Owners of small private pools want the floor and walls cleaned without a hose or a cable in the water. We need a cordless tracked pool cleaner. One person lowers it in, it crawls, scrubs and filters on its own, and the owner then lifts it out by hand and empties the filter without tools. It works in chlorinated or salt water at 5 to 35 °C and dries in full sun. Nothing electrical may be live at the charging contacts while it is in the water.

It must take the charger we already sell: 25.2 V, 1.5 A, for a 21.6 V battery. The charger's plug has two contacts 22 mm apart, in a socket that fits over a 42 × 15 mm kerb with one round and one square end.

| Item | Target or limit |
|---|---|
| Volume | 30,000 a year |
| Pool | up to 8 × 4 m, 0.4 to 4 m deep, floor and walls |
| Protection | IP68 at 4 m |
| Run time | 2 h at 25 W |
| Size | at most 400 long, 320 wide, 300 mm high |
| Dry mass | at most 7 kg |
| Travel speed | at least 10 m/min |
| Strip cleaned in a pass | at least 150 mm |
| Flow through the filter | at least 5 m³/h |
| Filter | stops 0.2 mm grit; holds 1.8 litres and 2 kg |
| Lifting | 100 N on one handle, still full of water |
| Knock when set down | 30 g |
| Safety | closed, no 12 mm test finger reaches the parts that drive the water |
| Factory cost | at most €150 |

The designer's answer:

**What the pool asks for**

Two hours at 25 W is 50 Wh. Water at 4 m presses with 0.039 MPa, so a sealed opening of 140 × 71 mm carries about 390 N. The shallow end, 0.4 m, limits height, because the outlet must stay under water. The handling cases are 100 N on one handle and a 30 g knock. On a wall the water jet alone must hold the machine there.

**One travel motor, and a ratchet to steer**

Two travel motors would steer freely. They would also add a 0.38 kg motor, a third sealed shaft and another motor driver, and the cost aim speaks against that. One motor drives the right track instead. That track turns the front cross shaft, which carries the brush. The left front wheel has a ratchet of 20 teeth with two pawl rings: one on the shaft drives it forward, one on the chassis stops it running back.

In reverse only the right track moves, so the machine pivots clockwise. The tracks are 250 mm apart, so a quarter turn takes π/2 × 250 = 393 mm of track. It turns one way only, with the pump stopped, and therefore on the floor.

**Travel drive**

The gear motor gives 0.5 N m at 180 rpm. A 15-tooth pinion in a 68-tooth ring inside the wheel gives 4.53 to 1, so 2.0 N m at 88% and 40 rpm. With 63 track teeth of 5.1 mm pitch that is 0.21 m/s. I estimate 0.4 A when running, half the motor's rated 0.8 A; that is to be tested.

A motor on the wheel's own axis would put the peak 3.9 N m through the coupling instead of 0.95 N m. Pressure on the coupling's tongues would rise from about 8 to 33 MPa, too much for an acetal disc that has to slide.

At the current limit the pinion sees 0.95 / 0.0094 = 101 N, or 108 N with the radial part. It overhangs the outer bearing by 26 mm and the bearings are 7 mm apart, so that bearing takes 108 × (1 + 26/7) ≈ 510 N. A 608 carries over 1 kN. The 8 mm shaft bends at 55 MPa.

**Pump and jet**

The pump motor stands upright and drives a two-bladed propeller of 54 mm. At 1,750 rpm I estimate 6.5 m³/h for 0.04 N m, plus 0.02 for the seals, against 0.065 rated. The outlet's 1,150 mm² gives 1.6 m/s and 2.8 N of thrust. It leans 28° rearward, so 2.5 N presses the machine down and 1.3 N pushes it on.

Both drives use the same spindle: a 316 shaft, two 608 bearings and two lip seals. The honeycomb over the propeller has cells 11.8 mm across flats.

**One dry box**

A separate battery box would need a sealed connector in the water. One ABS box holds motors, boards and pack. The pack stands upright behind the pump and above the gear motor. A cover with 14 screws closes it below and a panel closes it behind, each on a 3 mm O-ring. Water pressure pushes both on to their seats. The panel's lip and claws hook over the pocket's collar, so the ring's thrust cannot spread it far.

The charger fixes six cells in series. Six 2,550 mAh cells hold 55 Wh, and after losing a fifth they would miss the 50 Wh. Twelve hold 110 Wh.

**Brush, inlet and filter**

The brush is 178 mm long and the belly slot 170 mm. Water rises past a silicone flap into a basket with 150 micron mesh, and the flap keeps debris in when the pump stops. The basket lifts out upward once the lid is open.

The brush turns with the front wheel. Its 50 mm radius against the track's 45.5 mm pitch radius makes the blades move only 10% faster than the floor. A separate brush gear would scrub harder and cost more.

**Materials and processes at 30,000 a year**

- Plastic pieces other than film, mesh and boards are injection moulded, mostly with walls of 2.4 to 3 mm and 0.7° of draft. Sun-exposed shells and the chassis are ASA, the clear lid PC, the motor box ABS, wheels and bushes acetal, tracks TPU.
- The box's bearing seats are bored after moulding, since draft would tilt a bearing.
- Wetted metal is 316, apart from the lip seals' stainless springs and the start slider's small 304 spring and coated magnet: headed axles and contacts, turned and ground shafts, sawn hexagon bar.
- Motor plates are stamped from galvanised sheet, as they stay dry.
- Motors, cells, bearings, seals, O-rings, vent and screws are bought.

**Leads, assembly and service**

Every lead stays in the dry box and none crosses a joint. The supply leads have a loop that lets the cover come down 80 mm. A blocking diode and a bleed resistor keep the charging contacts dead in water.

Spindles go into the box first, then motors, pack, panel and cover. The finished block drops on to four ledges of the chassis. Brush, tracks, wheels and side covers follow, then the body, propeller, diverter, basket and lid. To renew the pump's seals, the basket comes out and the diverter's screw is undone; then the diverter, the propeller with its own end screw, and the nose cap come off from above.

**Check against the brief**

The tests on walls, IP68, sun and the flow past the intake's bars hold up its release, and so do the costing, the load it has to climb with, the shafts' hardening, seals against leaks round the filter and the motor box's change to ASA.

- Volume: the processes chosen suit 30,000 a year, about 120 each working day. Whether boring, hardening and assembly keep that pace has to be worked out.
- Pool area: 0.21 m/s × 0.17 m × 7,200 s = 257 m² of strip, against 32 m² of floor and up to 24 × 4 = 96 m² of wall. Coverage with one-way turns: to be tested.
- Shallow end: met, 264 mm high in 400 mm.
- Walls: to be tested, and marginal at a slant. With an estimated 2.0 N of weight in water, the tracks must hold 0.7 N on 2.5 N of pressure, a friction of 0.28 when it heads straight up, and 0.44 when it heads 30° off. Two ballast bars under the box would add 1.1 N and ask for (3.1 − 1.3) / 2.5 = 0.72 straight up, so it has none. Short bursts near 2,400 rpm would help, at more than the motor's rated torque. With 2 kg of sand in the basket, about 12 N more in water, it can't climb: that needs a far stronger jet, or the buyer must say what load it has to climb with. Any flow lost at the intake's bars makes it worse too, as it weakens the jet. Slanting climbs, trim, and grip in turns, in salt water too, are to be tested.
- IP68 at 4 m: to be tested. The seals would wear unhardened 316, so both shafts must be surface-hardened after grinding by low-temperature carburising, which keeps them stainless, at some cost; the model doesn't call for it yet. Creep will relax the panel's O-ring, and the squeeze left in it after long heat must be measured, as a leak can reach the lithium cells.
- Run time: met, 110 Wh for 50.
- Charger: met, 21.6 V pack, contacts 22 mm apart, matching kerb. That the contacts stay dead in water is to be tested.
- Size: met, 361 × 291 × 264 mm within 400 × 320 × 300.
- Mass: met, 5.9 kg of the 7 allowed.
- Speed: met at 21.6 V, 12.8 m/min for 10. With the pack down to 18 V it is about 10.6, which leaves little for slip and the motor's droop under load, so that is to be tested.
- Strip: met, 170 mm for 150. How well so little slip scrubs is to be tested.
- Flow: to be tested; estimated 6.5 m³/h before the loss at the intake's bars, with only 8% of torque in hand.
- Filter: missed for grit as drawn. The mesh (0.15 mm) stops 0.2 mm, but a gap of about 0.7 mm between the inlet duct and the basket's chimney leads round it. So do the holes through the body under the diverter's hooks and behind the lid's catch, and the gap along the lid's edge. All must be sealed. Met for volume (2.1 litres to the rim, for 1.8); 2 kg in the basket, and leaks past the gasket round the outlet tube, to be tested. It is emptied by hand, without tools.
- Lifting: to be tested. The handle bends at about 6 MPa (4,600 N mm / (25 × 2.4 × 12 mm³)), but its screws and the body's are unproven.
- 30 g knock: to be tested.
- Pool water, heat and sun: to be tested. Parts of the chassis show, and sun ages ABS, so the chassis is moulded in ASA, at a slightly higher price. The rear edges of the ABS motor box and its cover show too, below the rear panel. Both must be moulded in ASA as well, which the model below still lacks.
- Test finger: met, with the lid open too. Fingers could reach the propeller through bare intake slots, which are up to 27 mm wide. A 4 mm bar in each leaves gaps of at most 11.7 mm, and a screw holds the diverter that carries the bars, so that it comes off only with a tool. What flow they cost has to be tested.
- Cost: not costed; parts, moulds and assembly must be priced against the €150 before release. The single travel motor, the shared spindle, and wheels, cell holders and brush cores that fit either side serve it.

design.py (build123d, millimetres) builds the pieces and their assembly, and ends with product, the parts list, where each made piece names the folder of its shop programs. Its other words: bodies: what moves as one, the first standing still; joins: how the copies of a body hold; joints: a tree, each at 0 in the pose drawn; after: joints that move first; holds_by: the pair that keeps a setting, or hand, or load; stops: copies that meet at the end of a range; couples: gears, screws, belts and cables; followers: pushed along until they touch; rolls: how it runs on the floor; springs: their two ends; cables: drawn only; order: each copy with the way it comes from, and how far; show: about six seconds of the product at work; comes_out: pulls right out; along: threaded on before the wire is fixed; pushed: stays until it is moved on; limbs: a latch, tab or flap that bends as part of its piece; carries: the load of its use; yearly: how many are made in a year; spec: the ratings, loads, sizes and flows of such a product; drives: what moves each axis; tools: tool points with their payload. Part 1 of 4:

FILE: design.py
"""Cordless tracked pool cleaner. x forward, y to the left, z up; the origin lies on the floor under the rear axle."""
import functools
import math

from build123d import *


# Mouldings
WALL, THICK_WALL, DRAFT, FIT_DRAFT = 2.4, 3, 0.7, 0.55
SLOPE = math.tan(math.radians(DRAFT))
PLAY = 0.3
BOSS_D, PILOT_D, CLEAR_D = 7.6, 2.85, 3.9  # for 3.5 thread-forming screws
SMALL_BOSS_D, SMALL_PILOT_D, SMALL_CLEAR_D = 6.2, 2.35, 3.3  # for 2.9 thread-forming screws
TOWER_D, WELL_D = 13.2, 8.4  # hollow towers that take a screw's head
CORD_D, GLAND_DEEP, GLAND_WIDE = 3, 2.4, 4.2  # O-rings, squeezed by 20%

# Tracks and wheels; a wheel's own z runs outward from TRACK_Y
WHEELBASE, TRACK_Y, TRACK_W = 256, 106, 38
TOOTH_PITCH, TRACK_TEETH, REAR_TEETH, FRONT_TEETH = 5.1, 160, 63, 56  # pitched on the middle of the band
TOOTH_H, TOOTH_BASE, TOOTH_TIP, TOOTH_W = 2.2, 2.5, 1.5, 28
BAND_T, LUG_H, LUGS = 2.2, 3, 38
PITCH_LINE, TRACK_STRETCH = BAND_T / 2, 1  # each end is moulded short by so much, and the wheels stretch the track by 0.5%, to 10 N a run
LUG_HALF = [(2.6, -20, 0), (2.8, -13, 20), (7.7, 3, 25), (7.7, 20, 0), (3.5, 20, 0), (3.5, 4, 14)]
LUG_CROTCH = (0, -6.5, 1.4)
REAR_R, FRONT_R = (teeth * TOOTH_PITCH / math.tau - PITCH_LINE for teeth in (REAR_TEETH, FRONT_TEETH))
REAR_Z, FRONT_Z = REAR_R + BAND_T + LUG_H, FRONT_R + BAND_T + LUG_H
TOP_RUN_TILT = 2 * math.atan((REAR_R - FRONT_R) / WHEELBASE)
FRONT_PHASE = -360 / FRONT_TEETH * (WHEELBASE / TOOTH_PITCH % 1)
WHEEL_W, FLANGE_T, RIM_T, WEB_Z, HUB_END, SPOKES = 36, 2.5, 5.4, 17, 28, 6
CAP_SKIRT_Z, CAP_BEAD_Z, CAP_BEAD, CAP_HOLE_R, CAP_CROWN = 29.5, 31.5, 0.45, 9, 39
AXLE_D, AXLE_HEAD_D, AXLE_HEAD_H, REAR_HUB_Z = 8, 15, 2.5, 12
AXLE_SEAT_D, WHEEL_BORE = AXLE_D + 0.1, AXLE_D + 0.2  # without draft, so that the wheel doesn't rock
CLIP_D, CLIP_T, CLIP_GROOVE_W = 7, 0.9, 0.94  # DIN 6799

# Final drive: a pinion inside the right rear wheel
MODULE, PINION_TEETH, RING_TEETH, BACKLASH, PINION_W = 1.25, 15, 68, 0.2, 12.5
SHIFT = 0.3 * MODULE  # profile shift of pinion and ring, for a contact ratio of 1.6
DRIVE_X, DRIVE_Z = 0, REAR_Z + MODULE * (RING_TEETH - PINION_TEETH) / 2

# Cross shaft and steering: two pawl rings lie in the ratchet of the left front wheel. The one on the shaft drives it forward, the one on the chassis keeps it from turning back.
# In reverse only the right track runs, so the robot pivots clockwise on the left one, by 90 degrees for 393 mm, and the turns add up
HEX_AF, JOURNAL_D, BUSH_D, BUSH_FLANGE_D, BUSH_L, BUSH_FLANGE_T = 8, 14, 18, 23, 7.5, 1.5
BUSH_Y, HEX_LEAD_D = TRACK_Y - 0.2 - BUSH_FLANGE_T, 10.6
DOG_R, DOG_T, DOG_ANGLE, DISC_R, THRUST_R = 15, 3, 66, 20, 9
RATCHET_TEETH, RATCHET_R, RATCHET_H = 20, FRONT_R - RIM_T, 1.5
PAWL_RING_R, PAWL_W, PAWL_X, PAWL_T, PAWL_ROOT, PAWL_ANGLE = (20.8, 24.6), 5.8, 28, 1.8, (-9.5, -6), 40.6  # each pawl is a strut along y; its tip lies at that angle
PAWL_PEG_D, PAWL_EYE_D, PAWL_PEG_L, PAWL_PEGS = 3.5, 7.4, 5, [(s * 22.7, 0) for s in (-1, 1)] + [(0, s * 22.7) for s in (-1, 1)]
BACKSTOP_Z, CLUTCH_Z, CLUTCH_R = 0.4, 6.5, 26.5
FRONT_HUB_Z = CLUTCH_Z + WALL + 0.2
SHAFT_END_Y = TRACK_Y + HUB_END + PLAY

# Brush
BRUSH_HALF, CORE_R, SKIN_T, BRUSH_R, BLADE_T, BLADE_ROWS = 89, 31.5, 2.2, 50, 1.8, 20  # the blades reach 0.5 past the tracks
CORE_MOUTH_R, SEAM_ANGLE, SEAM_GAP = CORE_R + 1, 90, 1
TAB_L, TAB_SLOT, TAB_BARB, TAB_DEEP = 16, (6, 17), 0.8, 6  # the skin's tabs hook into slots of the cores
NARROW_BLADES = [(26.4 * k - 9.7, 26.4 * k + 9.7) for k in range(-3, 4)]
WIDE_BLADES = [(-BRUSH_HALF, -55.5), (-48.5, -3.5), (3.5, 48.5), (55.5, BRUSH_HALF)]
TAB_Z = [(a + b) / 2 for a, b in WIDE_BLADES]

# Chassis
FLOOR_Z, RAIL_Z, SIDE_IN, SIDE_OUT, FENDER_R, RING_R = 12, 5.7, 96.5, 100, 53, 42.5
BRIDGE_Z = FRONT_Z + FENDER_R
CHASSIS_SIDE = [(-RING_R - 2, RAIL_Z, 40), (WHEELBASE + RING_R, RAIL_Z, 41), (WHEELBASE + RING_R, 84, 38), (272, 96, 4), (287, 101, 2), (286, 106, 3),
                (264, 115, 60), (232, 123, 40), (188, 103.5, 50), (74, 103.5, 4), (63, 113.8, 2), (28, 113.8, 2), (17, 100, 4), (-RING_R - 2, 100, 40)]
BRIDGE_PLAN = [(WHEELBASE + 5, SIDE_OUT - 1, 0), (287, SIDE_OUT - 1, 10), (296, 0, 700)]
TRACK_GUIDES = [(29, 62, 111.5), (226, 255, 103.5)]  # from x, to x, underside
GUIDE_Y, GUIDE_RIB_H, RAIL_X, RAIL_Y = 112, 5, (36, 224), TRACK_Y + (TRACK_W - TOOTH_W) / 2 - 0.5
INLET_X, INLET_W, INLET_L = 165.5, 170, 25
THROAT_X, THROAT_W, THROAT_L, THROAT_Z, DUCT_TOP = 167.3, 112, 20, 54, 76
DRAINS = [(118.5, y) for y in (-47, 0, 47)] + [(108, y) for y in (-53, 0, 53)]
DRAIN_D = 8.4
FLOOR_TOWERS = [(118.5, y) for y in (-83, 83)]
DECK_BOSSES = [(230, y) for y in (-72, 72)]
BOX_FIXINGS, GUSSET_H = [(-6, 34), (50, 88)], 13  # x, z
BOX_LEDGES, BOX_LEDGE_SIZE, CRADLE_R = [(x, 96) for x in (0, 64)], (20, 3.6), 14.6  # the motor block stands on four ledges, and its drive nose lies in a cradle over the axle
COVER_FIXINGS, COVER_POST_Y, COVER_SEAT_Y = [(72.5, 55.3), (189, 55.3)], 119, 140.5

# Side covers
COVER_IN_Y, COVER_BOTTOM, COVER_GAP = 112, 8, 2.8
COVER_CROWN = [(141, 0, 0), (147.6, 52, 230), (140, 104, 0)]  # y, z, radius
SMILE_X, SMILE_Z, SMILE_L, SMILE_H, SMILE_DEEP = 130, 34.5, 110, (1.2, 6.5), 0.7

# Motor box, sealed by its cover and by the rear panel
BOX_X, BOX_HALF, BOX_Z, BOX_FLANGE_T, ROOF_Z, SHELF_Z = (-32, 79), 77, 20, 4.4, 122, 110
FLANGE_X, FLANGE_HALF, LID_SCREW_X, LID_SCREW_Y = (-45, 92), 96, (-39, 86.5), 90.5
BOX_SCREWS = [(x, y) for x in LID_SCREW_X for y in (-70, -23.3, 23.3, 70)] + [(x, s * LID_SCREW_Y) for x in (-20, 24, 68) for s in (-1, 1)]
COVER_Z, COVER_FRAME_Z, BAY_X, BAY_W, BAYS = BOX_Z - THICK_WALL, 10, (-23, 70), 31, 5
COVER_RIM_Z, SCREW_COLLAR = COVER_Z - 3, (7.4, 9.6, 1.5)  # inside, outside, height
POCKET_X, POCKET_HALF, POCKET_TOP, POCKET_R = (-37.5, 11), 70, 181.2, 9  # for the battery
PANEL_GLAND, GLAND_LEAD, LIP_X, LIP_T = 2.25, (1.8, 0.8), -33.5, 1.6  # the panel's O-ring is squeezed by 25%, and a lip of the panel holds the pocket's roof down on it
CLAW_T, CLAW_H, CLAW_Y, CLAW_Z = 1.5, 6, [12 * k for k in range(-4, 5)], (135, 145, 155)  # the panel's claws hold the pocket's collar below and at the sides
PANEL_SCREWS = [(s * 79.5, z) for s in (-1, 1) for z in (126, 164)]  # y, z
SHROUD_PEG, SHROUD_PEG_D, SHROUD_BARB = (15.5, 103), 5.6, 0.8  # x, z
SHELF_HOLE, SHELF_HOLE_SIZE = (-14.5, 64), (24, 7.5)  # passes a five-way plug beside three leads
PUMP_X, PUMP_FACE_Z, DRIVE_FACE_Y, MOUNT_T = 50, 94, -48.5, 2
PUMP_PLATE_HOLES = [(a * 12, b * 33) for a in (-1, 1) for b in (-1, 1)]
PUMP_MOUNTS = [(PUMP_X + x, y) for x, y in PUMP_PLATE_HOLES]
DRIVE_MOUNTS = [(x, -61) for x in (29, 43)]
SADDLE_Y, SADDLE_T, CLAMP_SIZE, CLAMP_T, CLAMP_FLARE = 22, 2.2, (55, 12), 2, 4  # a clamp holds the gear motor's can in a saddle under the shelf
CLAMP_HOLES = [(s * 23.4, 0) for s in (-1, 1)]
CLAMP_SCREWS = [(DRIVE_X + x, SADDLE_Y) for x, _ in CLAMP_HOLES]
VENT_D, VENT_PITCH, VENT_L = 6, 0.75, 13

# Trim: the keel in the box and the float under the deck are to let the robot sink level, with 2 N of weight in water
KEEL_AT, KEEL_SIZE = (0, 21), (25, 60, 20)
BOW_FLOAT, BOW_FLOAT_HALF = (213.5, 252, 279), 88  # x of its back, its top's front and its foot's front

# Both motors and their sealed shafts, measured from the motor's face
MOTOR_SHAFT_D, MOTOR_SHAFT_L, MOTOR_FLAT, MOTOR_BOSS_D, MOTOR_PCD = 8, 20, 3, 22, 28
PUMP_MOTOR_D, PUMP_MOTOR_L, PUMP_TERMINAL_X = 48, 62, 16
COUPLING_D, COUPLING_BORE, TONGUE_W, TONGUE_H, COUPLING_PLAY = 16, 9, 4, 3, 0.2  # an Oldham coupling takes up 0.5 of offset between motor and shaft
COUPLING_HUB_Z, HEAD_Z, COLLAR_D = (5, 15), (23.5, 26.5), 11
SEAT_D, SEAT_Z, RING_W, SEAL_W, NOSE_D, NOSE_END, SHOULDER_D = 22, 27.5, 7, 6, 29, 57, 18  # 608 bearings and shaft seals 8 x 22 x 6
SEAT_BORE, JOURNAL_END = SEAT_D - 0.04, SEAT_Z + 2 * RING_W
SEAL_DISC_T, SEAL_DISC_RELIEF = (NOSE_END - JOURNAL_END - 2 * SEAL_W) / 2, 0.6
SHAFT_D, SHAFT_END, SHAFT_LEAD, SHAFT_FLAT_Z, END_WALL = 8, 68, (0.6, 1.5), 58, 2
PRESS_D, LAND_D = SHAFT_D + 0.005, SHAFT_D - 0.05  # the bearings slip over the seals' land on to their seat, which is the middle of k5
END_THREAD, END_PITCH, END_THREAD_DEEP = 4, 0.7, 10.5

# The drive's gear motor, from its data sheet
GEAR_D = 36  # gearbox diameter
GEAR_MOTOR = 35.8  # motor diameter
GEAR_GEAR = 33  # gearbox length, longer with each stage
GEAR_CAN = 57  # motor length behind it
GEAR_ENC = 0  # encoder's length behind the motor, without its plug; 0 without one
GEAR_SHAFT = 8  # shaft diameter
GEAR_FLAT = 7  # shaft thickness at the flat
GEAR_CUT = 15  # length of the flat
GEAR_E = 20  # shaft length from the front face
GEAR_BOSS = 22  # centring boss diameter
GEAR_BH = 2.5  # centring boss height
GEAR_PCD = 28  # bolt circle
GEAR_N = 4  # tapped holes
GEAR_MS = 3  # thread of the holes
GEAR_DEEP = 7  # depth of the holes

# Battery, 6S2P, and boards
CELL_D, CELL_L, CELL_PITCH, CELL_GROUPS, HOLDER_WALL, HOLDER_H, STRAP_T, STRAP_W = 18.4, 65, 19.6, 6, 1.2, 10, 0.3, 8
PACK_X, PACK_Z, PAD_T, PACK_RAIL_L, BUTTON_D, BUTTON_H = -10, 113.1, 2, 86, 6.6, 1.2
INSULATOR, INSULATOR_T, TAP_LANE, PACK_LANE = (28, 110), 0.25, 3.4, -9  # each lead runs over the insulator in a lane of its own
BOARD_T = 1.6
MAIN_BOARD, MAIN_BOARD_AT, MAIN_HOLES = (120, 42), (-3, 0, 44), (110, 32)
BATTERY_BOARD, BATTERY_BOARD_AT, BATTERY_HOLES = (76, 54), (-40.2, 19, 145), (67, 45)
PANEL_BOARD, PANEL_BOARD_AT, PANEL_HOLES = (44, 56), (-34.4, -41, 145.5), [(-17.5, -22), (17.5, 22)]  # the screws stand clear of the switch's well

# Rear panel and shroud
PANEL_RINGS = [(-38, 87, 51, 187.2), (-42.5, 86.4, 52, 184.6), (-47.6, 82, 60, 177.5), (-51, 68, 80, 169)]  # x, half width, bottom, top
PANEL_X = PANEL_RINGS[-1][0]
SWITCH_Y, SWITCH_Z, SWITCH_SIZE, SWITCH_DEEP, BEZEL_T = -43.5, 128, (27, 50), 7, 2
KNOB_Z, KNOB_SIZE, SLIDER_SIZE, SLIDER_TRAVEL = 133, (17, 18), (22, 34), 6
SPRING_D, SPRING_WIRE, SPRING_FREE = 3.8, 0.35, 14
WINDOW_Z, WINDOW_SIZE = 159.5, (12, 3.6)
CONTACT_Y, CONTACT_Z, CONTACT_D, CONTACT_L = (32, 54), 157.5, 4, 7.5
CONTACT_GLAND, CONTACT_LEAD = (6.3, 2.1), (0.6, 20)  # for an O-ring 4 x 1.5, which enters over a cone and is squeezed by 23%
CONTACT_TAIL_D, CONTACT_CONE, CONTACT_KNURL = 3, (-3.2, -2.3), (-6.7, -3.5)  # the knurled tail passes the O-ring without touching it
LABEL_AT, LABEL_SIZE, LABEL_DEEP = (38, 123), (44, 38), 0.4
CAP_Y, CAP_SIZE, CAP_T, KERB_SIZE, KERB_H = 48.5, (69, 21), 3.8, (42, 15), 2.2
SHROUD_HALF, SHROUD_TOP, SHROUD_BOTTOM, SHROUD_FRONT, SHROUD_EDGE_R = 90.7, 190, 86, 33.5, 10
SHROUD_REAR = [(-39.8, 192, 0), (-46.4, 160, 200), (-47.4, SHROUD_BOTTOM - 2, 0)]
RIPPLES, RIPPLE_Z, RIPPLE_PITCH, RIPPLE_X, RIPPLE_L, RIPPLE_DEEP, RIPPLE_R = 7, 114, 8.6, -10, 54, 0.9, 5

# Canopy: lid and rear cap are cut from one dome
CANOPY_PLAN = [(-25, 0, 280), (-3, 101, 34), (242, 101, 28), (264, 0, 330)]
CANOPY_Z, CANOPY_TOP, CROWN_X, CROWN_R, SHOULDER_R = 186, 248, 80, (1300, 420), 15
CANOPY_LEAN = [(0.03, 0.005), (0.025, 0.0009), (0.05, 0.0075)]  # rear, side, front: inset for each mm of height, and for its square
CAP_EDGE = [(42.4, 260), (44.1, 222), (81, 195.5), (-30, 195.5)]
LID_EDGE = [(44.2, 260), (44.7, 222.3), (82.3, 195.3), (262, 187.5)]
HINGE_X, HINGE_Z, HINGE_RIB_Y, HINGE_RIB_T, HINGE_PIN_D, HINGE_PIN_L, LID_OPEN = 55, 237, (48.5, 63), 3, 3, 18, 100
TAIL_ANGLE, TAIL_R, KNUCKLE_R, LID_RELIEF_X, HINGE_RIB_END = -128, 23, 15, 47.3, 160  # the ribs' tails stop the open lid
LID_NOTCH_X, LID_NOTCH_R, CAP_NOTCH_R = 53.6, 34.2, 32.3
NOTCH_LIP_X, NOTCH_LIP_Z = 82, 247.4  # a lip across the front of the lid's notch lies on the diverter's gasket
TAB_HALF, TONGUE_HALF, TONGUE_X, TONGUE_END, TAB_TOP, CATCH_ROOT_X, VISOR_TIP = 35, 29.5, 252.6, 176, 228, 243, (263.4, 207.5)
BARB_Z, BARB_HALF, BARB_H, BARB, SLOT_SIZE = 184.5, 11, 5, 2, (11, 5)
THUMB_X, THUMB_SIZE = 218, (21, 38)
LID_STUDS, STUD_BORE = [(x, s * 78) for x in (207, 222) for s in (-1, 1)], 3
BLEED_HOLES, BLEED_D = [(96, s * 16) for s in (-1, 1)], 4.5  # they let the air out of the crown, ahead of the mesh
TAB_PIPS, PIP_D = [(247.5, 5.2 * (k - 1.5)) for k in range(4)], 3.4

# Body with the filter well
DECK_Z, WELL_FLOOR_Z, LEDGE_Z, ARCH_X, ARCH_R, RIM_Z = 125.5, 63.5, 191, 35, 33, 201
SUMP_TOP, SUMP_BOTTOM = (99, 214, 92), (101, 201, 90.5)  # from x, to x, half width
ALCOVE_R, PUMP_HOLE_D = 32, NOSE_D + 0.9  # the hole pilots the deck on the pump's nose
DECK_PADS, DECK_PAD_SIZE, DECK_RIB, DECK_RELIEF = [(58, s * 51) for s in (-1, 1)], (9, 16), (88, 95, 52), 1  # the rib: from x, to x, half width
SKIRT = [(ARCH_X + 1, 114.5, 103), (62, 114.5, 104.6), (78, 104.2, 105), (180, 104.2, 105), (222, 120.5, 100.2)]  # x, lower edge, flare
APRON = [(228, DECK_Z + WALL, 0), (257, DECK_Z + WALL, 20), (289.2, 110.4, 4), (289.3, BRIDGE_Z + THICK_WALL + PLAY, 0)]
APRON_HALF, BOW_R = 90, 1000
FRONT_TOWERS, FRONT_TOWER_Z = [(263, s * 79) for s in (-1, 1)], 150
CAP_TOWERS, CAP_TOWER_Z = [(14, s * 58) for s in (-1, 1)], 212
BAND_FIXINGS, HANDLE_FIXINGS, PAD_Y = [(104, 178), (188, 172)], [(215, 184), (227, 163)], (94.6, 98.7)
DRAIN_PORTS, DRAIN_PORT_SIZE, FLAP_T, PEG_D = [(130, s * 38) for s in (-1, 1)], (16, 30), 1.5, 4
PEG_L = FLAP_T + 3
FLOAT_TOP, FLOAT_SADDLE = 221, (60, 16)

# Front panel
FRONT_PROFILE = [(292.5, 111.5, 0), (289, 139, 150), (280, 162, 3), (243, 188, 0)]
FRONT_HALF, FRONT_TOP = 91.1, 186
GRIP_OPENING = [(78, 110, 0), (53, 135.5, 14)]  # y, z, radius
SCOOP_PLAN, SCOOP_Z = [(236, 86, 0), (263, 66, 8), (268.5, 0, 500)], 173
SCOOP_DRAIN_X, SCOOP_DRAIN_SIZE = 260, (1.6, 46)

# Handles: crest x, z, y; lower edge x, z, y; inner foot y; the ridge's distance from the lower edge, and its y
HANDLE_ROWS = [(-16, 251.5, 103, -16, 240.5, 116, 103, 4, 121), (13, 257.3, 103, 13, 245.3, 121, 103, 4.3, 126.5),
               (47, 261.7, 103, 47, 247.5, 124, 103, 5, 130), (86, 263.6, 103, 86, 249, 126, 103, 5, 132.5),
               (123, 263, 103, 118, 247, 126.5, 103, 5.5, 133), (158, 259.7, 103, 142, 242.5, 125.5, 103, 6, 132.5),
               (191, 250.5, 103, 163.5, 229, 123, 103, 6, 130), (216, 234.3, 102.6, 181.5, 211, 119, 103, 5.5, 126.5),
               (240, 207.5, 99, 201.5, 187, 114.5, 103, 4.5, 121), (258.5, 183, 93.5, 214.5, 167.5, 112, 101.5, 3.5, 116.5),
               (274.5, 159.5, 91.6, 225, 149, 110, 100, 3, 113), (283.5, 135, 91.5, 231.5, 137, 107.5, 99.6, 3, 110),
               (288, 111.8, 91.5, 237, 126.5, 104.5, 99.4, 3, 107)]
HANDLE_IN_Y, LINER_T, LINER_CUP_D = 103, 2.2, 5.9
TAIL, TAIL_SWEEP = [(13, 222, 0), (-9.5, 250, 3.5), (12, 275, 0)], (0.45, 1, -0.08)
WING_EDGE, WING_Y = [(5.3, 248.5), (12.6, 225.3)], 121
LINER_FIXINGS = [(62, 255), (128, 253.9), (193, 229)]
LINER_RIBS = [[(24, 252), (58.3, 255)], [(65.7, 255.3), (124.3, 254.4)]]
TIP_SCREW, TIP_SEAT_Y, LINER_SEAT_Y = (16, 239.5), 113.5, HANDLE_IN_Y + 2.6

# Side bands with their struts
BAND_OUTLINE = [(6.9, 243.2, 0), (28, 243.6, 0), (90, 193, 28), (200.2, 187, 0), (213.4, 166.8, 90), (226, 144.8, 0), (85, 153.5, 55), (13.5, 223.5, 10)]
BAND_BEVEL = [0.02, 0.04, 0.04, 0.02, 0.02, 0.7, 0.4, 0.15]  # inset of each side for each mm outward
BAND_FACE = [(110, 140, 0), (107.5, 195, 60), (108.8, 219, 0), (113, 228, 0), (118, 250, 0)]  # y, z, radius
BAND_IN_Y = PAD_Y[1]
STRUT_SCREW, STRUT_PAD_Y = (48, 204.2), (96.5, 100.4)  # ties the strut to the rear cap
STRUT_RIBS = [[(57, 195), (22, 230)], [(72, 196), (30, 233)]]

# Filter basket
BASKET_Z, BASKET_TOP, BASKET_WALL = 68, 202, 2.2
BASKET_MOUTH, BASKET_FOOT = (92, 214, 84), (109, 196, 66)  # from x, to x, half width
RIM_PLAN, RIM_TOP = (84, 224, 91), 215
WINDOW_SILL, WINDOW_HEAD, MULLION, MESH_T = 96, 190, 8, 0.4
CHIMNEY_TOP = 88

# Pump
# A pitch of 48 gives 6.5 m3/h at 1,750 rpm for 0.04 N m, and the seals take 0.02; the tips clear the diverter by 1.5
PROPELLER_R, PROPELLER_HUB_D, PROPELLER_Z, BLADE_Z, BLADE_SWEEP, BLADE_WIDTH = 27, 16, (154.3, 205), (183, 203), 150, 16
BLADE_SPAN = BLADE_SWEEP + BLADE_WIDTH - 7  # leaves the trailing edge 0.9 thick
BOOT_TOP, BOOT_R, BOOT_RIBS, NOSE_CAP_AF = 143, 33.1, 5, 33
DIVERTER_Z, DIVERTER_R, DIVERTER_WALL, INTAKE_TOP = DECK_Z + 2 * WALL - PLAY, 31.7, 2.3, 172
HOOD_R, HOOD_Z = 30.3, 246
GASKET_Z, GASKET_WING_Z, GASKET_WING_R, GASKET_WING_ANGLE = 237, 242, 38, 120
OUTLET_PEAK, OUTLET_TILT, OUTLET_SIZE, OUTLET_R = (5, 264), 28, (34, 50), (15, 18.6)
BAYONETS, LEGS, TWIST, FOOT_R, FOOT_T, FOOT_ANGLE = (55, -85), (-140, -85, -15, 55, 115, 170), 25, 37.5, 2.6, 16
INTAKE_BAR, INTAKE_RING, LOCK_AT = 4, (0.8, 3.4), (37.2, -10)  # bars on a ring keep fingers out of the intake; a screw, placed from the pump's axis, keeps the diverter from turning
GRILLE_Z, GRILLE_H, COMB_AF, COMB_WALL = 237, 6, 11.8, 1.5  # no finger passes


# ---------------------------------------------------------------- drafted features
def outline(corners, inset=0.0):
    """A closed wire through corners (u, v, radius), moved inward by inset: one number, or one for each side."""
    points, count = [Vector(c[0], c[1]) for c in corners], len(corners)
    insets = inset if isinstance(inset, (list, tuple)) else [inset] * count
    turn = math.copysign(1, sum(a.cross(b).Z for a, b in zip(points, points[1:] + points[:1])))
    ways = [(b - a).normalized() for a, b in zip(points, points[1:] + points[:1])]
    bends = []
    for k, corner in enumerate(corners):
        before, after = ways[k - 1], ways[k]
        sine = before.cross(after).Z
        point = points[k] + (before * insets[k] - after * insets[k - 1]) * (-turn / sine)
        radius = corner[2] if len(corner) > 2 else 0
        if not radius:
            bends.append((point, None, point))
            continue
        radius = max(radius - math.copysign(1, sine * turn) * (insets[k] + insets[k - 1]) / 2, 0.3)
        half = math.acos(before.dot(after)) / 2
        reach = radius * math.tan(half)
        bends.append((point - before * reach, point + (after - before).normalized() * (radius / math.cos(half) - radius), point + after * reach))
    edges = []
    for (start, middle, end), following in zip(bends, bends[1:] + bends[:1]):
        edges += [Edge.make_three_point_arc(start, middle, end)] if middle else []
        edges.append(Edge.make_line(end, following[0]))
    return Wire(edges)


def oblong(u0, u1, v0, v1, radius=0.0):
    return [(u0, v0, radius), (u1, v0, radius), (u1, v1, radius), (u0, v1, radius)]


def centred(u, v, size, radius=0.0):
    return oblong(u - size[0] / 2, u + size[0] / 2, v - size[1] / 2, v + size[1] / 2, radius)


def both_sides(half):
    """A plan's corners from those on the left of the centre line."""
    return half + [(x, -y, r) for x, y, r in reversed(half) if y]


def ruled(first, a, second, b, plane=Plane.XY):
    return Solid.make_loft([plane.offset(a) * first, plane.offset(b) * second], ruled=True)


def upright(corners, z0, z1, inset=0.0, draft=DRAFT, plane=Plane.XY):
    """A prism from z0 to z1 that narrows toward z1 by its draft."""
    if not draft:
        return Solid.extrude(plane.offset(z0) * Face(outline(corners, inset)), plane.z_dir * (z1 - z0))
    return ruled(outline(corners, inset), z0, outline(corners, inset + abs(z1 - z0) * math.tan(math.radians(draft))), z1, plane)


def across(corners, y0, y1, inset=0.0, draft=DRAFT):
    """The same from a side view (x, z), along y."""
    return upright(corners, -y0, -y1, inset, draft, Plane.XZ)


def along(corners, x0, x1, inset=0.0, draft=DRAFT):
    """The same from a front view (y, z), along x."""
    return upright(corners, x0, x1, inset, draft, Plane.YZ)


def slab(x0, x1, y0, y1, z0, z1):
    return Solid.make_box(abs(x1 - x0), abs(y1 - y0), abs(z1 - z0), Plane((min(x0, x1), min(y0, y1), min(z0, z1))))


def rod(diameter, start, end, draft=0.0):
    """A pin of that diameter at start, which narrows toward end by its draft."""
    way = Vector(end) - Vector(start)
    plane = Plane(start, z_dir=way)
    if not draft:
        return Solid.make_cylinder(diameter / 2, way.length, plane)
    return Solid.make_cone(diameter / 2, diameter / 2 - way.length * math.tan(math.radians(draft)), way.length, plane)


def post(diameter, at, z0, z1, draft=0.0):
    return rod(diameter, (*at, z0), (*at, z1), draft)


def stub(diameter, at, y0, y1, draft=0.0):
    return rod(diameter, (at[0], y0, at[1]), (at[0], y1, at[1]), draft)


def spike(diameter, at, x0, x1, draft=0.0):
    return rod(diameter, (x0, *at), (x1, *at), draft)


def turned(corners, inset=0.0, x=0.0, angle=360.0, middle=0.0):
    """A profile (radius, z) revolved about the upright axis at x, through an angle centred on middle."""
    face = Plane.XZ * Face(outline(corners, inset))
    return Solid.revolve(face, angle, Axis.Z).rotate(Axis.Z, middle - angle / 2).translate((x, 0, 0))


def bowed(corners, inset=0.0):
    """A side profile swept across the robot's front on the large arc of its bow."""
    centre = FRONT_PROFILE[0][0] - BOW_R
    return turned([(x - centre, z, r) for x, z, r in corners], inset, centre, 16)


def hexagon(flats, u=0.0, v=0.0):
    return [(u + flats / math.sqrt(3) * math.cos(k * math.pi / 3), v + flats / math.sqrt(3) * math.sin(k * math.pi / 3), 0) for k in range(6)]


def polar(radius, angle):
    return Vector(radius * math.cos(angle), radius * math.sin(angle))


def spun(shape, angles, x=0.0):
    return [shape.rotate(Axis((x, 0, 0), (0, 0, 1)), angle) for angle in angles]


def paired(shapes):
    return [copy for shape in shapes for copy in (shape, shape.mirror(Plane.XZ))]


def one(shape):
    """The largest solid that a cut has left."""
    return max(shape.solids(), key=lambda solid: solid.volume)


def cut(*shapes):
    add(list(shapes), mode=Mode.SUBTRACT)


def gear_outline(teeth, root, tip, fat, phase=0.0):
    """Shifted involute teeth of 20 degrees; fat is added to each flank at the pitch circle."""
    pitch, root, tip, fat = MODULE * teeth / 2, root + SHIFT, tip + SHIFT, fat + SHIFT * math.tan(math.radians(20))
    base = pitch * math.cos(math.radians(20))
    involute = lambda r: math.tan(math.acos(base / r)) - math.acos(base / r)
    half = lambda r: math.pi / 2 / teeth + fat / pitch + involute(pitch) - involute(max(r, base))
    foot, edges = max(root, base), []
    for k in range(teeth):
        middle = math.radians(phase) + math.tau * k / teeth
        up, down = ([polar(r, middle + side * half(r)) for r in (foot, (foot + tip) / 2, tip)] for side in (-1, 1))
        start, end = polar(root, middle - half(root)), polar(root, middle + half(root))
        edges += [Edge.make_line(start, up[0])] if root < base else []
        edges += [Edge.make_three_point_arc(*up), Edge.make_line(up[2], down[2]), Edge.make_three_point_arc(*down[::-1])]
        edges += [Edge.make_line(down[0], end)] if root < base else []
        edges.append(Edge.make_line(end, polar(root, middle + math.tau / teeth - half(root))))
    return Wire(edges)


def flatted_bore(diameter, mouth, floor, sides=(-1, 1)):
    """The seat on a shaft's end, with a flat on each of those sides of x."""
    flats = [upright(oblong(*sorted((s * (MOTOR_FLAT + 0.02), s * diameter)), -diameter, diameter), floor, mouth, draft=FIT_DRAFT) for s in sides]
    return one(post(diameter + 0.04, (0, 0), floor, mouth, -FIT_DRAFT) - flats)


def lens(length, above, below):
    """A pointed oval about the origin."""
    return Face(Wire([Edge.make_three_point_arc((-s * length / 2, 0), (0, s * h), (s * length / 2, 0)) for s, h in ((1, above), (-1, below))]))


# ---------------------------------------------------------------- tracks, wheels and brush
def track_loop(offset):
    """The track's side view as moulded, at an offset from its inner face."""
    rear, front, top = Vector(TRACK_STRETCH, REAR_Z), Vector(WHEELBASE - TRACK_STRETCH, FRONT_Z), math.pi / 2 - TOP_RUN_TILT
    fore = [front + polar(FRONT_R + offset, a) for a in (-math.pi / 2, 0, top)]
    aft = [rear + polar(REAR_R + offset, a) for a in (top, math.pi, -math.pi / 2)]
    return Wire([Edge.make_line(aft[2], fore[0]), Edge.make_three_point_arc(*fore), Edge.make_line(fore[2], aft[0]), Edge.make_three_point_arc(*aft)])


def track_body(offset, y0, y1):
    return Solid.extrude(Plane.XZ.offset(-y0) * Face(track_loop(offset)), (0, y1 - y0, 0))


def track_places(offset, count):
    """Even places round the track: x runs along it, z points outward."""
    loop = Plane.XZ * track_loop(offset)
    shares = [(k / count - TRACK_STRETCH / 2 / loop.length) % 1 for k in range(count)]
    ways = [(loop.position_at(share), loop.tangent_at(share)) for share in shares]
    return [Plane(point, x_dir=way, z_dir=(way.Z, 0, -way.X)).location for point, way in ways]


def make_track():
    half = TRACK_W / 2
    lug = upright(LUG_HALF + [LUG_CROTCH] + [(-s, y, r) for s, y, r in reversed(LUG_HALF)], -1.5, LUG_H + 1, draft=0)
    tooth = across([(-TOOTH_BASE / 2 - 0.1, 0.45), (TOOTH_BASE / 2 + 0.1, 0.45), (TOOTH_TIP / 2, -TOOTH_H), (-TOOTH_TIP / 2, -TOOTH_H)], -TOOTH_W / 2, TOOTH_W / 2, draft=0)
    with BuildPart() as tread:
        add(track_body(BAND_T + LUG_H, -half, half))
        chamfer(tread.faces().filter_by(Axis.Y).edges(), 1.2)
    with BuildPart() as track:
        add(track_body(BAND_T, -half - 1, half + 1))
        add([place * lug.rotate(Axis.Z, 180 * k) for k, place in enumerate(track_places(BAND_T, LUGS))])
        add(tread.part, mode=Mode.INTERSECT)
        cut(track_body(0, -half - 1, half + 1))
        add([place * Pos(0, 0, -PITCH_LINE) * tooth for place in track_places(PITCH_LINE, TRACK_TEETH)])  # they run between the wheels' flanges and the chassis's rails
    return track.part


def wheel_teeth(radius, teeth, shrink):
    corners = []
    for k in range(teeth):
        for r, side, gap in ((radius - 0.02, -1, TOOTH_BASE + 0.5), (radius - TOOTH_H - PLAY, -1, TOOTH_TIP + 0.4), (radius - TOOTH_H - PLAY, 1, TOOTH_TIP + 0.4), (radius - 0.02, 1, TOOTH_BASE + 0.5)):
            corners.append(polar(r - shrink, math.tau * k / teeth + side * (gap / 2 + 0.8 * shrink) / r))
    return Wire.make_polygon(corners)


def wheel_blank(radius, teeth, hub_d):
    """Toothed rim, flange, web and spokes, with the groove that the cap snaps into."""
    flange_z, bore = WHEEL_W - FLANGE_T, radius - RIM_T
    seat = bore + (CAP_BEAD_Z - WEB_Z) * SLOPE
    with BuildPart() as wheel:
        add(ruled(wheel_teeth(radius, teeth, flange_z * SLOPE), 0, wheel_teeth(radius, teeth, 0), flange_z))
        add(turned([(0, flange_z), (radius - 0.4, flange_z), (radius - 0.5, WHEEL_W, 0.8), (0, WHEEL_W)]))
        cut(turned([(0, WEB_Z + WALL), (bore, WEB_Z + WALL, 1), (seat, CAP_BEAD_Z - 1.4), (seat + CAP_BEAD, CAP_BEAD_Z), (seat, CAP_BEAD_Z + 0.9),
                    (seat + 0.06, WHEEL_W - 0.6), (seat + 0.7, WHEEL_W + 0.1), (0, WHEEL_W + 0.1)]))
        add(post(hub_d + 0.4, (0, 0), WEB_Z + 1, HUB_END, DRAFT))
        add(spun(upright(oblong(hub_d / 2 - 1, bore + 1, -0.9, 0.9), WEB_Z + 1, HUB_END - 2), [360 * k / SPOKES for k in range(SPOKES)]))
        with PolarLocations(0.66 * radius, SPOKES, 180 / SPOKES):
            cut(post(9, (0, 0), WEB_Z - 1, WEB_Z + WALL + 0.5))  # the wheel floods and drains
    return wheel.part


def make_rear_wheel():
    pitch, hub_d, shrink = MODULE * RING_TEETH / 2, AXLE_D + 2 * WALL + PLAY, WEB_Z * SLOPE
    ring = [gear_outline(RING_TEETH, pitch - MODULE + s, pitch + 1.25 * MODULE + s, BACKLASH / 2 + 1.1 * s) for s in (shrink, 0)]
    with BuildPart() as wheel:
        add(wheel_blank(REAR_R, REAR_TEETH, hub_d))
        cut(ruled(ring[0], -0.01, ring[1], WEB_Z))
        add(post(hub_d + 0.2, (0, 0), WEB_Z + 0.5, REAR_HUB_Z, DRAFT))
        cut(turned([(0, REAR_HUB_Z), (4.6, REAR_HUB_Z), (WHEEL_BORE / 2, REAR_HUB_Z + 0.5), (WHEEL_BORE / 2, HUB_END - 0.5), (4.6, HUB_END), (0, HUB_END)]))
    return wheel.part


def dog(z0, z1, middle):
    """A clutch dog that rises from z0 to z1."""
    def sector(lean):
        half = math.radians(DOG_ANGLE / 2) - lean / DOG_R
        inner, outer = ([polar(r, math.radians(middle) + k * half) for k in (-1, 0, 1)] for r in (DOG_R + lean, DOG_R + DOG_T - lean))
        return Wire([Edge.make_three_point_arc(*inner), Edge.make_line(inner[2], outer[2]), Edge.make_three_point_arc(*outer[::-1]), Edge.make_line(outer[0], inner[0])])
    return ruled(sector(0), z0, sector(abs(z1 - z0) * SLOPE), z1)


def ratchet(shrink):
    """The room inside the saw teeth; their steep faces look clockwise."""
    step, tip, corners = math.tau / RATCHET_TEETH, RATCHET_R - RATCHET_H - shrink, []
    for k in range(RATCHET_TEETH):
        face = math.radians(PAWL_ANGLE) + k * step + (0.25 - shrink) / tip
        corners += [polar(RATCHET_R - shrink, face - step / 6), polar(RATCHET_R - shrink, face), polar(tip, face), polar(tip, face + step / 12)]
    return Wire.make_polygon(corners)


def make_front_wheel():
    hub_d, bore = JOURNAL_D + 2 * WALL + PLAY, (JOURNAL_D + PLAY) / 2
    with BuildPart() as wheel:
        add(wheel_blank(FRONT_R, FRONT_TEETH, hub_d))
        cut(ruled(ratchet(0), -0.01, ratchet(WEB_Z * SLOPE), WEB_Z), post(2 * RATCHET_R + 0.6, (0, 0), -0.01, 1.2, 55))  # the cone leads the pawls in
        add([post(hub_d + 0.2, (0, 0), WEB_Z + 0.5, FRONT_HUB_Z, DRAFT), dog(WEB_Z + 0.5, FRONT_HUB_Z, 0)])
        cut(turned([(0, FRONT_HUB_Z), (bore + 0.5, FRONT_HUB_Z), (bore + 0.05, FRONT_HUB_Z + 0.5), (bore - 0.05, WEB_Z + WALL / 2), (bore + 0.05, HUB_END), (0, HUB_END)]))
    return wheel.part


def wheel_cap(radius):
    rim, skirt = radius - 3.5, radius - RIM_T + (CAP_BEAD_Z - WEB_Z) * SLOPE - 0.08
    dish = [(0.72 * rim, CAP_CROWN + 0.9, 30), (16.5, WHEEL_W - 0.6, 4), (CAP_HOLE_R, WHEEL_W - 1, 1)]
    with BuildPart() as cap:
        with BuildSketch(Plane.XZ) as section:
            add(Face(outline([(skirt - 0.5, CAP_SKIRT_Z), (skirt + CAP_BEAD, CAP_BEAD_Z), (skirt, CAP_BEAD_Z + 0.9), (skirt + 0.06, WHEEL_W), (rim, WHEEL_W), (rim - 0.1, WHEEL_W + 1.6, 1),
                              *dish, (CAP_HOLE_R - 0.1, CAP_SKIRT_Z + 1.5), (CAP_HOLE_R + 1.7, CAP_SKIRT_Z + 1.5), (CAP_HOLE_R + 1.8, WHEEL_W - 3), (16.9, WHEEL_W - 2.6, 6),
                              (0.72 * rim, CAP_CROWN - 1.15, 28), (skirt - 2, WHEEL_W - 0.1, 0.8), (skirt - 1.85, CAP_SKIRT_Z)])))
        revolve(section.sketch, Axis.Z)
    return cap.part


def make_rear_wheel_cap():
    return wheel_cap(REAR_R)


def make_front_wheel_cap():
    return wheel_cap(FRONT_R)


AXLE_L = TRACK_Y + HUB_END + PLAY - SIDE_IN + 3.5
AXLE_GROOVE = SIDE_IN + (REAR_Z - FLOOR_Z) * SLOPE * 0.8 - 0.1 - TRACK_Y - HUB_END - PLAY  # the groove's outer flank
AXLE_SECTION = [(0, -AXLE_L), (AXLE_D / 2 - 0.6, -AXLE_L), (AXLE_D / 2, 0.6 - AXLE_L), (AXLE_D / 2, 0), (AXLE_HEAD_D / 2, 0, 0.4), (AXLE_HEAD_D / 2, AXLE_HEAD_H, 0.8), (0, AXLE_HEAD_H)]


def make_rear_axle():
    with BuildPart() as axle:
        with BuildSketch(Plane.XZ) as section:
            add(Face(outline(AXLE_SECTION)))
        revolve(section.sketch, Axis.Z)
        cut(turned(oblong(CLIP_D / 2, AXLE_D, AXLE_GROOVE - CLIP_GROOVE_W, AXLE_GROOVE)))
    return axle.part


def make_pinion():
    pitch, shrink = MODULE * PINION_TEETH / 2, PINION_W * SLOPE
    teeth = [gear_outline(PINION_TEETH, pitch - 1.25 * MODULE - s, pitch + MODULE - s, -BACKLASH / 4 - 1.1 * s, 180) for s in (0, shrink)]
    with BuildPart() as pinion:
        add(ruled(teeth[0], 0, teeth[1], PINION_W))
        cut(flatted_bore(LAND_D, 0, PINION_W - END_WALL), post(END_THREAD + 0.5, (0, 0), 0, PINION_W), post(SHAFT_D + 1.1, (0, 0), 0, 0.5, 45))
    return pinion.part


def shaft_hub(shoulder):
    """A sleeve on the hexagon: journal in the chassis, a shoulder of that profile, and journal for the wheel."""
    inner, outer, r = BRUSH_HALF - TRACK_Y, SHAFT_END_Y - TRACK_Y, JOURNAL_D / 2
    with BuildPart() as hub:
        with BuildSketch(Plane.XZ) as section:
            add(Face(outline([(0, inner), (r - 0.7, inner), (r - 0.2, inner + 0.6), (r, 0), *shoulder, (r + 0.02, shoulder[-1][1]), (r - 0.25, outer - 0.6), (r - 0.8, outer), (0, outer)])))
        revolve(section.sketch, Axis.Z)
        cut(upright(hexagon(HEX_AF + 0.1), 0, inner, draft=-DRAFT), upright(hexagon(HEX_AF + 0.1), 0, outer, draft=-DRAFT), post(HEX_LEAD_D, (0, 0), inner, inner + 1.2, 45))
    return hub.part


def make_drive_hub():
    with BuildPart() as hub:
        add(shaft_hub([(DISC_R, 0), (DISC_R, WALL)]))
        add([dog(WALL - 0.5, WEB_Z - 2, side * DOG_ANGLE) for side in (-1, 1)])  # two dogs hold the wheel's dog between them
    return hub.part


def pawl_pegs(seat):
    """Four pegs that a pawl ring is pressed on."""
    return [post(PAWL_PEG_D + 0.1, at, seat - 0.5, seat + PAWL_PEG_L - 0.4) + post(PAWL_PEG_D + 0.1, at, seat + PAWL_PEG_L - 0.4, seat + PAWL_PEG_L, 45) for at in PAWL_PEGS]


def make_clutch_hub():
    with BuildPart() as hub:
        add(shaft_hub([(THRUST_R, 0), (THRUST_R + 0.1, CLUTCH_Z), (CLUTCH_R, CLUTCH_Z), (CLUTCH_R, CLUTCH_Z + WALL)]))
        add(pawl_pegs(CLUTCH_Z + WALL))
    return hub.part


def make_pawl_ring():
    """Two springy struts that point anticlockwise."""
    (inner, outer), (back, root), side, middle = PAWL_RING_R, PAWL_ROOT, PAWL_X + PAWL_T, PAWL_W / 2
    reach, tip = RATCHET_R - WEB_Z * SLOPE - 0.03, math.radians(PAWL_ANGLE)
    pawl = [(inner + 1, back), (side, back, 1.5), (side, math.sqrt(reach ** 2 - side ** 2)), tuple(polar(reach, tip))[:2], (PAWL_X, PAWL_X * math.tan(tip)), (PAWL_X, root, 0.7), (inner + 1, root)]
    with BuildPart() as ring:
        for face in (0, PAWL_W):
            add(post(2 * outer, (0, 0), middle, face, FIT_DRAFT) - post(2 * inner, (0, 0), middle, face, -FIT_DRAFT))
            add([post(PAWL_EYE_D, at, middle, face, FIT_DRAFT) for at in PAWL_PEGS] + spun(upright(pawl, middle, face, draft=FIT_DRAFT), (0, 180)))
        cut(*[post(PAWL_PEG_D, at, 0, PAWL_W) for at in PAWL_PEGS])
    return ring.part

def make_bush():
    with BuildPart() as bush:
        add([post(BUSH_FLANGE_D, (0, 0), 0, BUSH_FLANGE_T), post(BUSH_D + 0.08, (0, 0), 0, -BUSH_L, FIT_DRAFT)])
        cut(post(JOURNAL_D + 0.15, (0, 0), -BUSH_L, BUSH_FLANGE_T, -FIT_DRAFT))
        chamfer([bush.edges().group_by(Axis.Z)[end].sort_by(SortBy.RADIUS)[rim] for end, rim in ((0, -1), (-1, 0))], 0.5)
    return bush.part


def make_cross_shaft():
    with BuildPart() as shaft:
        with BuildSketch() as section:
            RegularPolygon(HEX_AF / 2, 6, major_radius=False)
        extrude(section.sketch, SHAFT_END_Y, both=True)
        cut(*[post(END_THREAD, (0, 0), s * SHAFT_END_Y, s * (SHAFT_END_Y - END_THREAD_DEEP)) for s in (-1, 1)])
    return shaft.part


CORE_HUB_L = 24


def tab_slots():
    """On both sides, so that one core serves for either half."""
    return paired([across(centred(0, z, TAB_SLOT, 0.5), CORE_R - TAB_DEEP, CORE_R + 3, draft=-FIT_DRAFT) for z in TAB_Z if z > 0])


def make_brush_core():
    """One half of the roller; its open end lies at the robot's middle."""
    with BuildPart() as core:
        add(post(2 * CORE_MOUTH_R, (0, 0), 0, BRUSH_HALF, DRAFT))
        cut(post(2 * (CORE_MOUTH_R - WALL), (0, 0), 0, BRUSH_HALF - WALL, DRAFT))
        add(post(JOURNAL_D + 0.6, (0, 0), BRUSH_HALF - 1, BRUSH_HALF - CORE_HUB_L, DRAFT))
        add(spun(upright(oblong(JOURNAL_D / 2 - 1, CORE_R - 1.8, -0.9, 0.9), BRUSH_HALF - 1, BRUSH_HALF - CORE_HUB_L + 4), range(0, 360, 60)))
        cut(upright(hexagon(HEX_AF + 0.1), BRUSH_HALF - CORE_HUB_L, BRUSH_HALF, draft=-DRAFT))
        cut(*tab_slots(), post(HEX_LEAD_D, (0, 0), BRUSH_HALF, BRUSH_HALF - 1.2, 45), post(HEX_LEAD_D, (0, 0), BRUSH_HALF - CORE_HUB_L, BRUSH_HALF - CORE_HUB_L + 1.2, 45))
        with PolarLocations(19, 6, 30):
            cut(post(9, (0, 0), BRUSH_HALF - WALL - 1, BRUSH_HALF + 1))  # the roller floods and drains
    return core.part


def skin_tab(z, side):
    """A barbed tab under one edge of the seam, drawn at angle 0."""
    edge, catch = TAB_SLOT[0] / 2, CORE_MOUTH_R - WALL - (abs(z) + TAB_L / 2) * SLOPE - 0.3
    section = [(CORE_R + 1, 0), (CORE_R + 1, edge), (catch, edge), (catch, edge + TAB_BARB), (catch - 0.6, edge + TAB_BARB), (CORE_R - TAB_DEEP, edge - 1), (CORE_R - TAB_DEEP, 0)]
    return upright([(u, side * v) for u, v in section], z - TAB_L / 2, z + TAB_L / 2, draft=0)


def make_brush_skin():
    """A mat that is wrapped round the cores and hooked in at its seam. It is moulded curled, not flat"""
    root, step = CORE_R + SKIN_T, 360 / BLADE_ROWS
    blade = [(root - 1, -BLADE_T / 2 - 0.3), (BRUSH_R, -BLADE_T / 2 + 0.2), (BRUSH_R, BLADE_T / 2 - 0.2), (root - 1, BLADE_T / 2 + 0.3)]
    row = lambda k: SEAM_ANGLE + step * (k - 0.5)
    with BuildPart() as skin:
        with BuildSketch() as section:
            Circle(root)
            Circle(CORE_R, mode=Mode.SUBTRACT)
        extrude(section.sketch, BRUSH_HALF, both=True)
        add([upright(blade, a, b, draft=0).rotate(Axis.Z, row(k)) for k in range(BLADE_ROWS) for a, b in (NARROW_BLADES if k % 2 else WIDE_BLADES)])
        add([turned(oblong(root - 1, root + 1.2, z - TAB_L / 2, z + TAB_L / 2), angle=1.5 * step, middle=row(0)) for z in TAB_Z])
        add([skin_tab(z, side).rotate(Axis.Z, SEAM_ANGLE) for z in TAB_Z for side in (-1, 1)])
        cut(slab(0, BRUSH_R, -SEAM_GAP / 2, SEAM_GAP / 2, -BRUSH_HALF, BRUSH_HALF).rotate(Axis.Z, SEAM_ANGLE))
        cut(*[rod(3.5, (0, 0, (a[1] + b[0]) / 2), (root + 2, 0, (a[1] + b[0]) / 2)).rotate(Axis.Z, row(k)) for k in (5, 15) for a, b in zip(NARROW_BLADES, NARROW_BLADES[1:])])
    return skin.part


# ---------------------------------------------------------------- chassis and side covers
def side_in(z):
    """The inner face of a chassis side, above the floor."""
    return SIDE_IN + (z - FLOOR_Z) * SLOPE * 0.8


def fender_line(offset):
    """The wall behind and above the brush, from the floor to the front lip."""
    return [(WHEELBASE - FENDER_R - 1.5 - offset, 0, 0), (WHEELBASE - FENDER_R - offset + 0.6, BRIDGE_Z + offset, FENDER_R + offset - 1), (320, BRIDGE_Z + offset, 0)]


def inlet_duct(inset):
    mouth, throat = centred(INLET_X, 0, (INLET_L, INLET_W), 4), centred(THROAT_X, 0, (THROAT_L, THROAT_W), 4)
    return ruled(outline(mouth, inset), FLOOR_Z, outline(throat, inset), THROAT_Z) + upright(throat, THROAT_Z, DUCT_TOP, inset)


def side_holes():
    """What passes through the chassis's sides."""
    rear, front = (0, REAR_Z), (WHEELBASE, FRONT_Z)
    cradle = [(CRADLE_R, DRIVE_Z - CRADLE_R, CRADLE_R - 0.1), (CRADLE_R, DRIVE_Z + 4, 0), (CRADLE_R + 8, 140, 0)]
    notch = across([(DRIVE_X + s * x, z, r) for s in (1, -1) for x, z, r in cradle[::s]], -SIDE_IN + 1, -TRACK_Y, draft=-1)  # for the drive's nose
    return [notch] + paired([stub(AXLE_SEAT_D, rear, SIDE_IN - 1, TRACK_Y + REAR_HUB_Z) + stub(AXLE_D + 1.2, rear, TRACK_Y + REAR_HUB_Z - PLAY, TRACK_Y + REAR_HUB_Z - 1, 45),
                             stub(BUSH_D, front, BUSH_Y, SIDE_IN - 1, FIT_DRAFT)]
                            + [stub(CLEAR_D, at, SIDE_IN - 1, SIDE_OUT + 0.5) for at in BOX_FIXINGS])


def above_floor(depth):
    """The side view of all that lies more than depth above the underside of floor and fender."""
    fender = fender_line(depth)
    return [(-80, FLOOR_Z + depth, 0), (fender[0][0] + 0.3, FLOOR_Z + depth, 2), *fender[1:], (fender[-1][0], 160, 0), (-80, 160, 0)]


def backstop_seat():
    """A thin ring with four pegs carries the holding pawls."""
    root, circle = SIDE_OUT - 1 - TRACK_Y, 2 * PAWL_PEGS[1][0]
    ring = post(circle + 2, (0, 0), root, BACKSTOP_Z, DRAFT) - post(circle - 2, (0, 0), root, BACKSTOP_Z, -DRAFT)
    return [ring, *[post(PAWL_PEG_D + 0.6, at, root, BACKSTOP_Z, DRAFT) for at in PAWL_PEGS], *pawl_pegs(BACKSTOP_Z)]


def make_chassis():
    widening = along([(-side_in(0), 0), (side_in(0), 0), (side_in(130), 130), (-side_in(130), 130)], -70, 330, draft=0)
    narrowing = along([(-side_in(BRIDGE_Z), 0), (side_in(BRIDGE_Z), 0), (SIDE_IN, BRIDGE_Z + 1), (-SIDE_IN, BRIDGE_Z + 1)], FLANGE_X[1] - 12, 330, draft=0)
    under = [(0, 0, 0), (0, FLOOR_Z, 0), (fender_line(0)[0][0] + 0.3, FLOOR_Z, 0), *fender_line(0)[1:], (fender_line(0)[-1][0], 0, 0)]
    opening = upright(oblong(-90, FLANGE_X[1] + 1, -SIDE_IN - 0.2, SIDE_IN + 0.2, 14), 0, FLOOR_Z + THICK_WALL + 1, draft=0)  # the motor block's cover lies in it
    rear, front = (0, REAR_Z), (WHEELBASE, FRONT_Z)
    ring = turned([(RING_R - 3, SIDE_OUT - 1), (RING_R - 0.5, SIDE_OUT - 1), (RING_R - 0.6, TRACK_Y - 0.5), (RING_R - 2.9, TRACK_Y - 0.5)])
    ribs = spun(upright(oblong(AXLE_D / 2 + 2, RING_R - 2, -1.1, 1.1), SIDE_OUT - 1, TRACK_Y - 0.7), range(60, 360, 60))
    under_track = lambda x, depth: (x, REAR_Z + REAR_R - x * math.tan(TOP_RUN_TILT) - depth)
    rails = [oblong(*RAIL_X, RAIL_Z + PLAY, RAIL_Z + THICK_WALL), [under_track(x, depth) for x, depth in zip(RAIL_X + RAIL_X[::-1], (3.4, 3.4, 0.7, 0.7))]]
    with BuildPart() as chassis:
        add(across(CHASSIS_SIDE, -SIDE_OUT, SIDE_OUT, draft=0))
        cut((across(above_floor(THICK_WALL), -SIDE_OUT, SIDE_OUT, draft=0) + opening) & widening, across(under, -SIDE_OUT, SIDE_OUT, draft=0) & narrowing)
        add(upright(both_sides(BRIDGE_PLAN), BRIDGE_Z, BRIDGE_Z + THICK_WALL, draft=3))
        # outside each wall: rings behind the wheels, bearing bosses and their ribs, cover posts, two rails beside the track's teeth and two ledges over it
        add(paired([Plane((x, 0, z), x_dir=(0, 0, 1), z_dir=(0, 1, 0)) * ring for x, z in (rear, front)] + [Plane((0, 0, REAR_Z), x_dir=(0, 0, 1), z_dir=(0, 1, 0)) * rib for rib in ribs]
                   + [stub(AXLE_D + 7, rear, SIDE_OUT - 1, TRACK_Y + REAR_HUB_Z - PLAY, DRAFT), stub(BUSH_D + 6, front, SIDE_OUT - 1, BUSH_Y, DRAFT)]
                   + [stub(BOSS_D + 1, at, SIDE_OUT - 1, COVER_POST_Y, DRAFT) for at in COVER_FIXINGS]
                   + [across(rail, SIDE_OUT - 1, RAIL_Y) for rail in rails]
                   + [across(oblong(a, b, z, z + 2.2), SIDE_OUT - 1, GUIDE_Y) for a, b, z in TRACK_GUIDES]
                   + [across(oblong(x - 0.9, x + 0.9, z - GUIDE_RIB_H, z + 1), SIDE_OUT - 1, TRACK_Y - 0.7) for a, b, z in TRACK_GUIDES for x in (a + 1.2, (a + b) / 2, b - 1.2)]))
        add([wheel_place(1, 1) * part for part in backstop_seat()])
        add(paired([upright(centred(*at, BOX_LEDGE_SIZE), COVER_RIM_Z - THICK_WALL, COVER_RIM_Z, draft=0) for at in BOX_LEDGES]))
        add([inlet_duct(-WALL)] + [post(TOWER_D + 1.3, at, FLOOR_Z + 1, WELL_FLOOR_Z, DRAFT) for at in FLOOR_TOWERS]
            + [post(BOSS_D + 0.8, at, BRIDGE_Z - 9.5, DECK_Z, DRAFT) - stub(2 * FENDER_R + 3, front, -SIDE_OUT, SIDE_OUT) for at in DECK_BOSSES])
        cut(inlet_duct(0), upright(centred(INLET_X, 0, (INLET_L + 4, INLET_W + 5), 5), FLOOR_Z - 1, FLOOR_Z + 0.8, draft=3),
            *[post(DRAIN_D, at, FLOOR_Z - 1, FLOOR_Z + THICK_WALL + 1) for at in DRAINS], *[post(PILOT_D, at, DECK_Z, BRIDGE_Z - 2, FIT_DRAFT) for at in DECK_BOSSES])
        cut(*[post(WELL_D + 1.2, at, FLOOR_Z, WELL_FLOOR_Z - WALL, DRAFT) + post(CLEAR_D, at, FLOOR_Z + 1, DECK_Z) for at in FLOOR_TOWERS])
        cut(*side_holes(), *paired([stub(PILOT_D, at, COVER_POST_Y, SIDE_OUT, FIT_DRAFT) for at in COVER_FIXINGS]))
    return chassis.part


def cover_crown(inset):
    return along([(COVER_IN_Y - 9, 0, 0), *COVER_CROWN, (COVER_IN_Y - 9, 104, 0)], 0, WHEELBASE, inset, 0)


def side_cover_form(inset):
    """The cover as a solid: a crowned face, and a flare round each wheel."""
    reach = 2 * bool(inset)
    wheels = [((0, REAR_Z), REAR_R + COVER_GAP), ((WHEELBASE, FRONT_Z), FRONT_R + COVER_GAP)]
    top = lambda x: REAR_Z + REAR_R - TOOTH_H - 0.6 - x * math.tan(TOP_RUN_TILT)
    with BuildPart() as form:
        add(cover_crown(inset))
        for (x, z), r in wheels:
            flare = turned([(0, 120), (r + 24, 120), (r + 24, 138 - inset), (r + 4, 144.7 - inset, 12), (0, 144.9 - inset)])
            add(Plane((x, 0, z), z_dir=(0, 1, 0)) * flare)
        add(across([(29, COVER_BOTTOM, 0), (229, COVER_BOTTOM, 0), (229, top(229), 0), (29, top(29), 0)], COVER_IN_Y - reach, 150, inset), mode=Mode.INTERSECT)
        cut(*[stub(2 * (r + inset), at, COVER_IN_Y - 3, 151, -DRAFT) for at, r in wheels])
    return one(form.part)


def make_left_side_cover():
    with BuildPart() as cover:
        add(side_cover_form(0))
        cut(side_cover_form(WALL))
        add([stub(TOWER_D, at, 144.2, COVER_SEAT_Y - WALL, 1) + stub(BOSS_D + 1.2, at, COVER_SEAT_Y, COVER_POST_Y, DRAFT) for at in COVER_FIXINGS])
        cut(*[stub(WELL_D, at, COVER_SEAT_Y, 148, -2) + stub(CLEAR_D, at, COVER_SEAT_Y + 1, COVER_POST_Y, -FIT_DRAFT) for at in COVER_FIXINGS])
        cut(Solid.extrude(Plane.XZ * Pos(SMILE_X, SMILE_Z, -COVER_SEAT_Y) * lens(SMILE_L, *SMILE_H), (0, 9, 0)) - cover_crown(SMILE_DEEP))
    return cover.part


def make_right_side_cover():
    with BuildPart() as cover:
        add(make_left_side_cover().mirror(Plane.XZ))
    return cover.part


# ---------------------------------------------------------------- the sealed motor block
BOX_PLAN = oblong(*BOX_X, -BOX_HALF, BOX_HALF, 9)
FLANGE_PLAN = oblong(*FLANGE_X, -FLANGE_HALF, FLANGE_HALF, 14)
COVER_SEAL = oblong(BOX_X[0] - 0.6, BOX_X[1] + 0.8, -BOX_HALF - 4, BOX_HALF + 4, 11)
POCKET = oblong(-POCKET_HALF, POCKET_HALF, SHELF_Z, POCKET_TOP, POCKET_R)
EAR_T, COLLAR_T, MOUNT_Z = 3, GLAND_DEEP + 1.9, PUMP_FACE_Z + MOUNT_T
COLLAR_END = POCKET_X[0] + GLAND_LEAD[0] + GLAND_WIDE + 2.4
PUMP_PLACE = Pos(PUMP_X, 0, PUMP_FACE_Z)
DRIVE_PLACE = Plane((DRIVE_X, DRIVE_FACE_Y, DRIVE_Z), x_dir=(0, 0, -1), z_dir=(0, -1, 0)).location
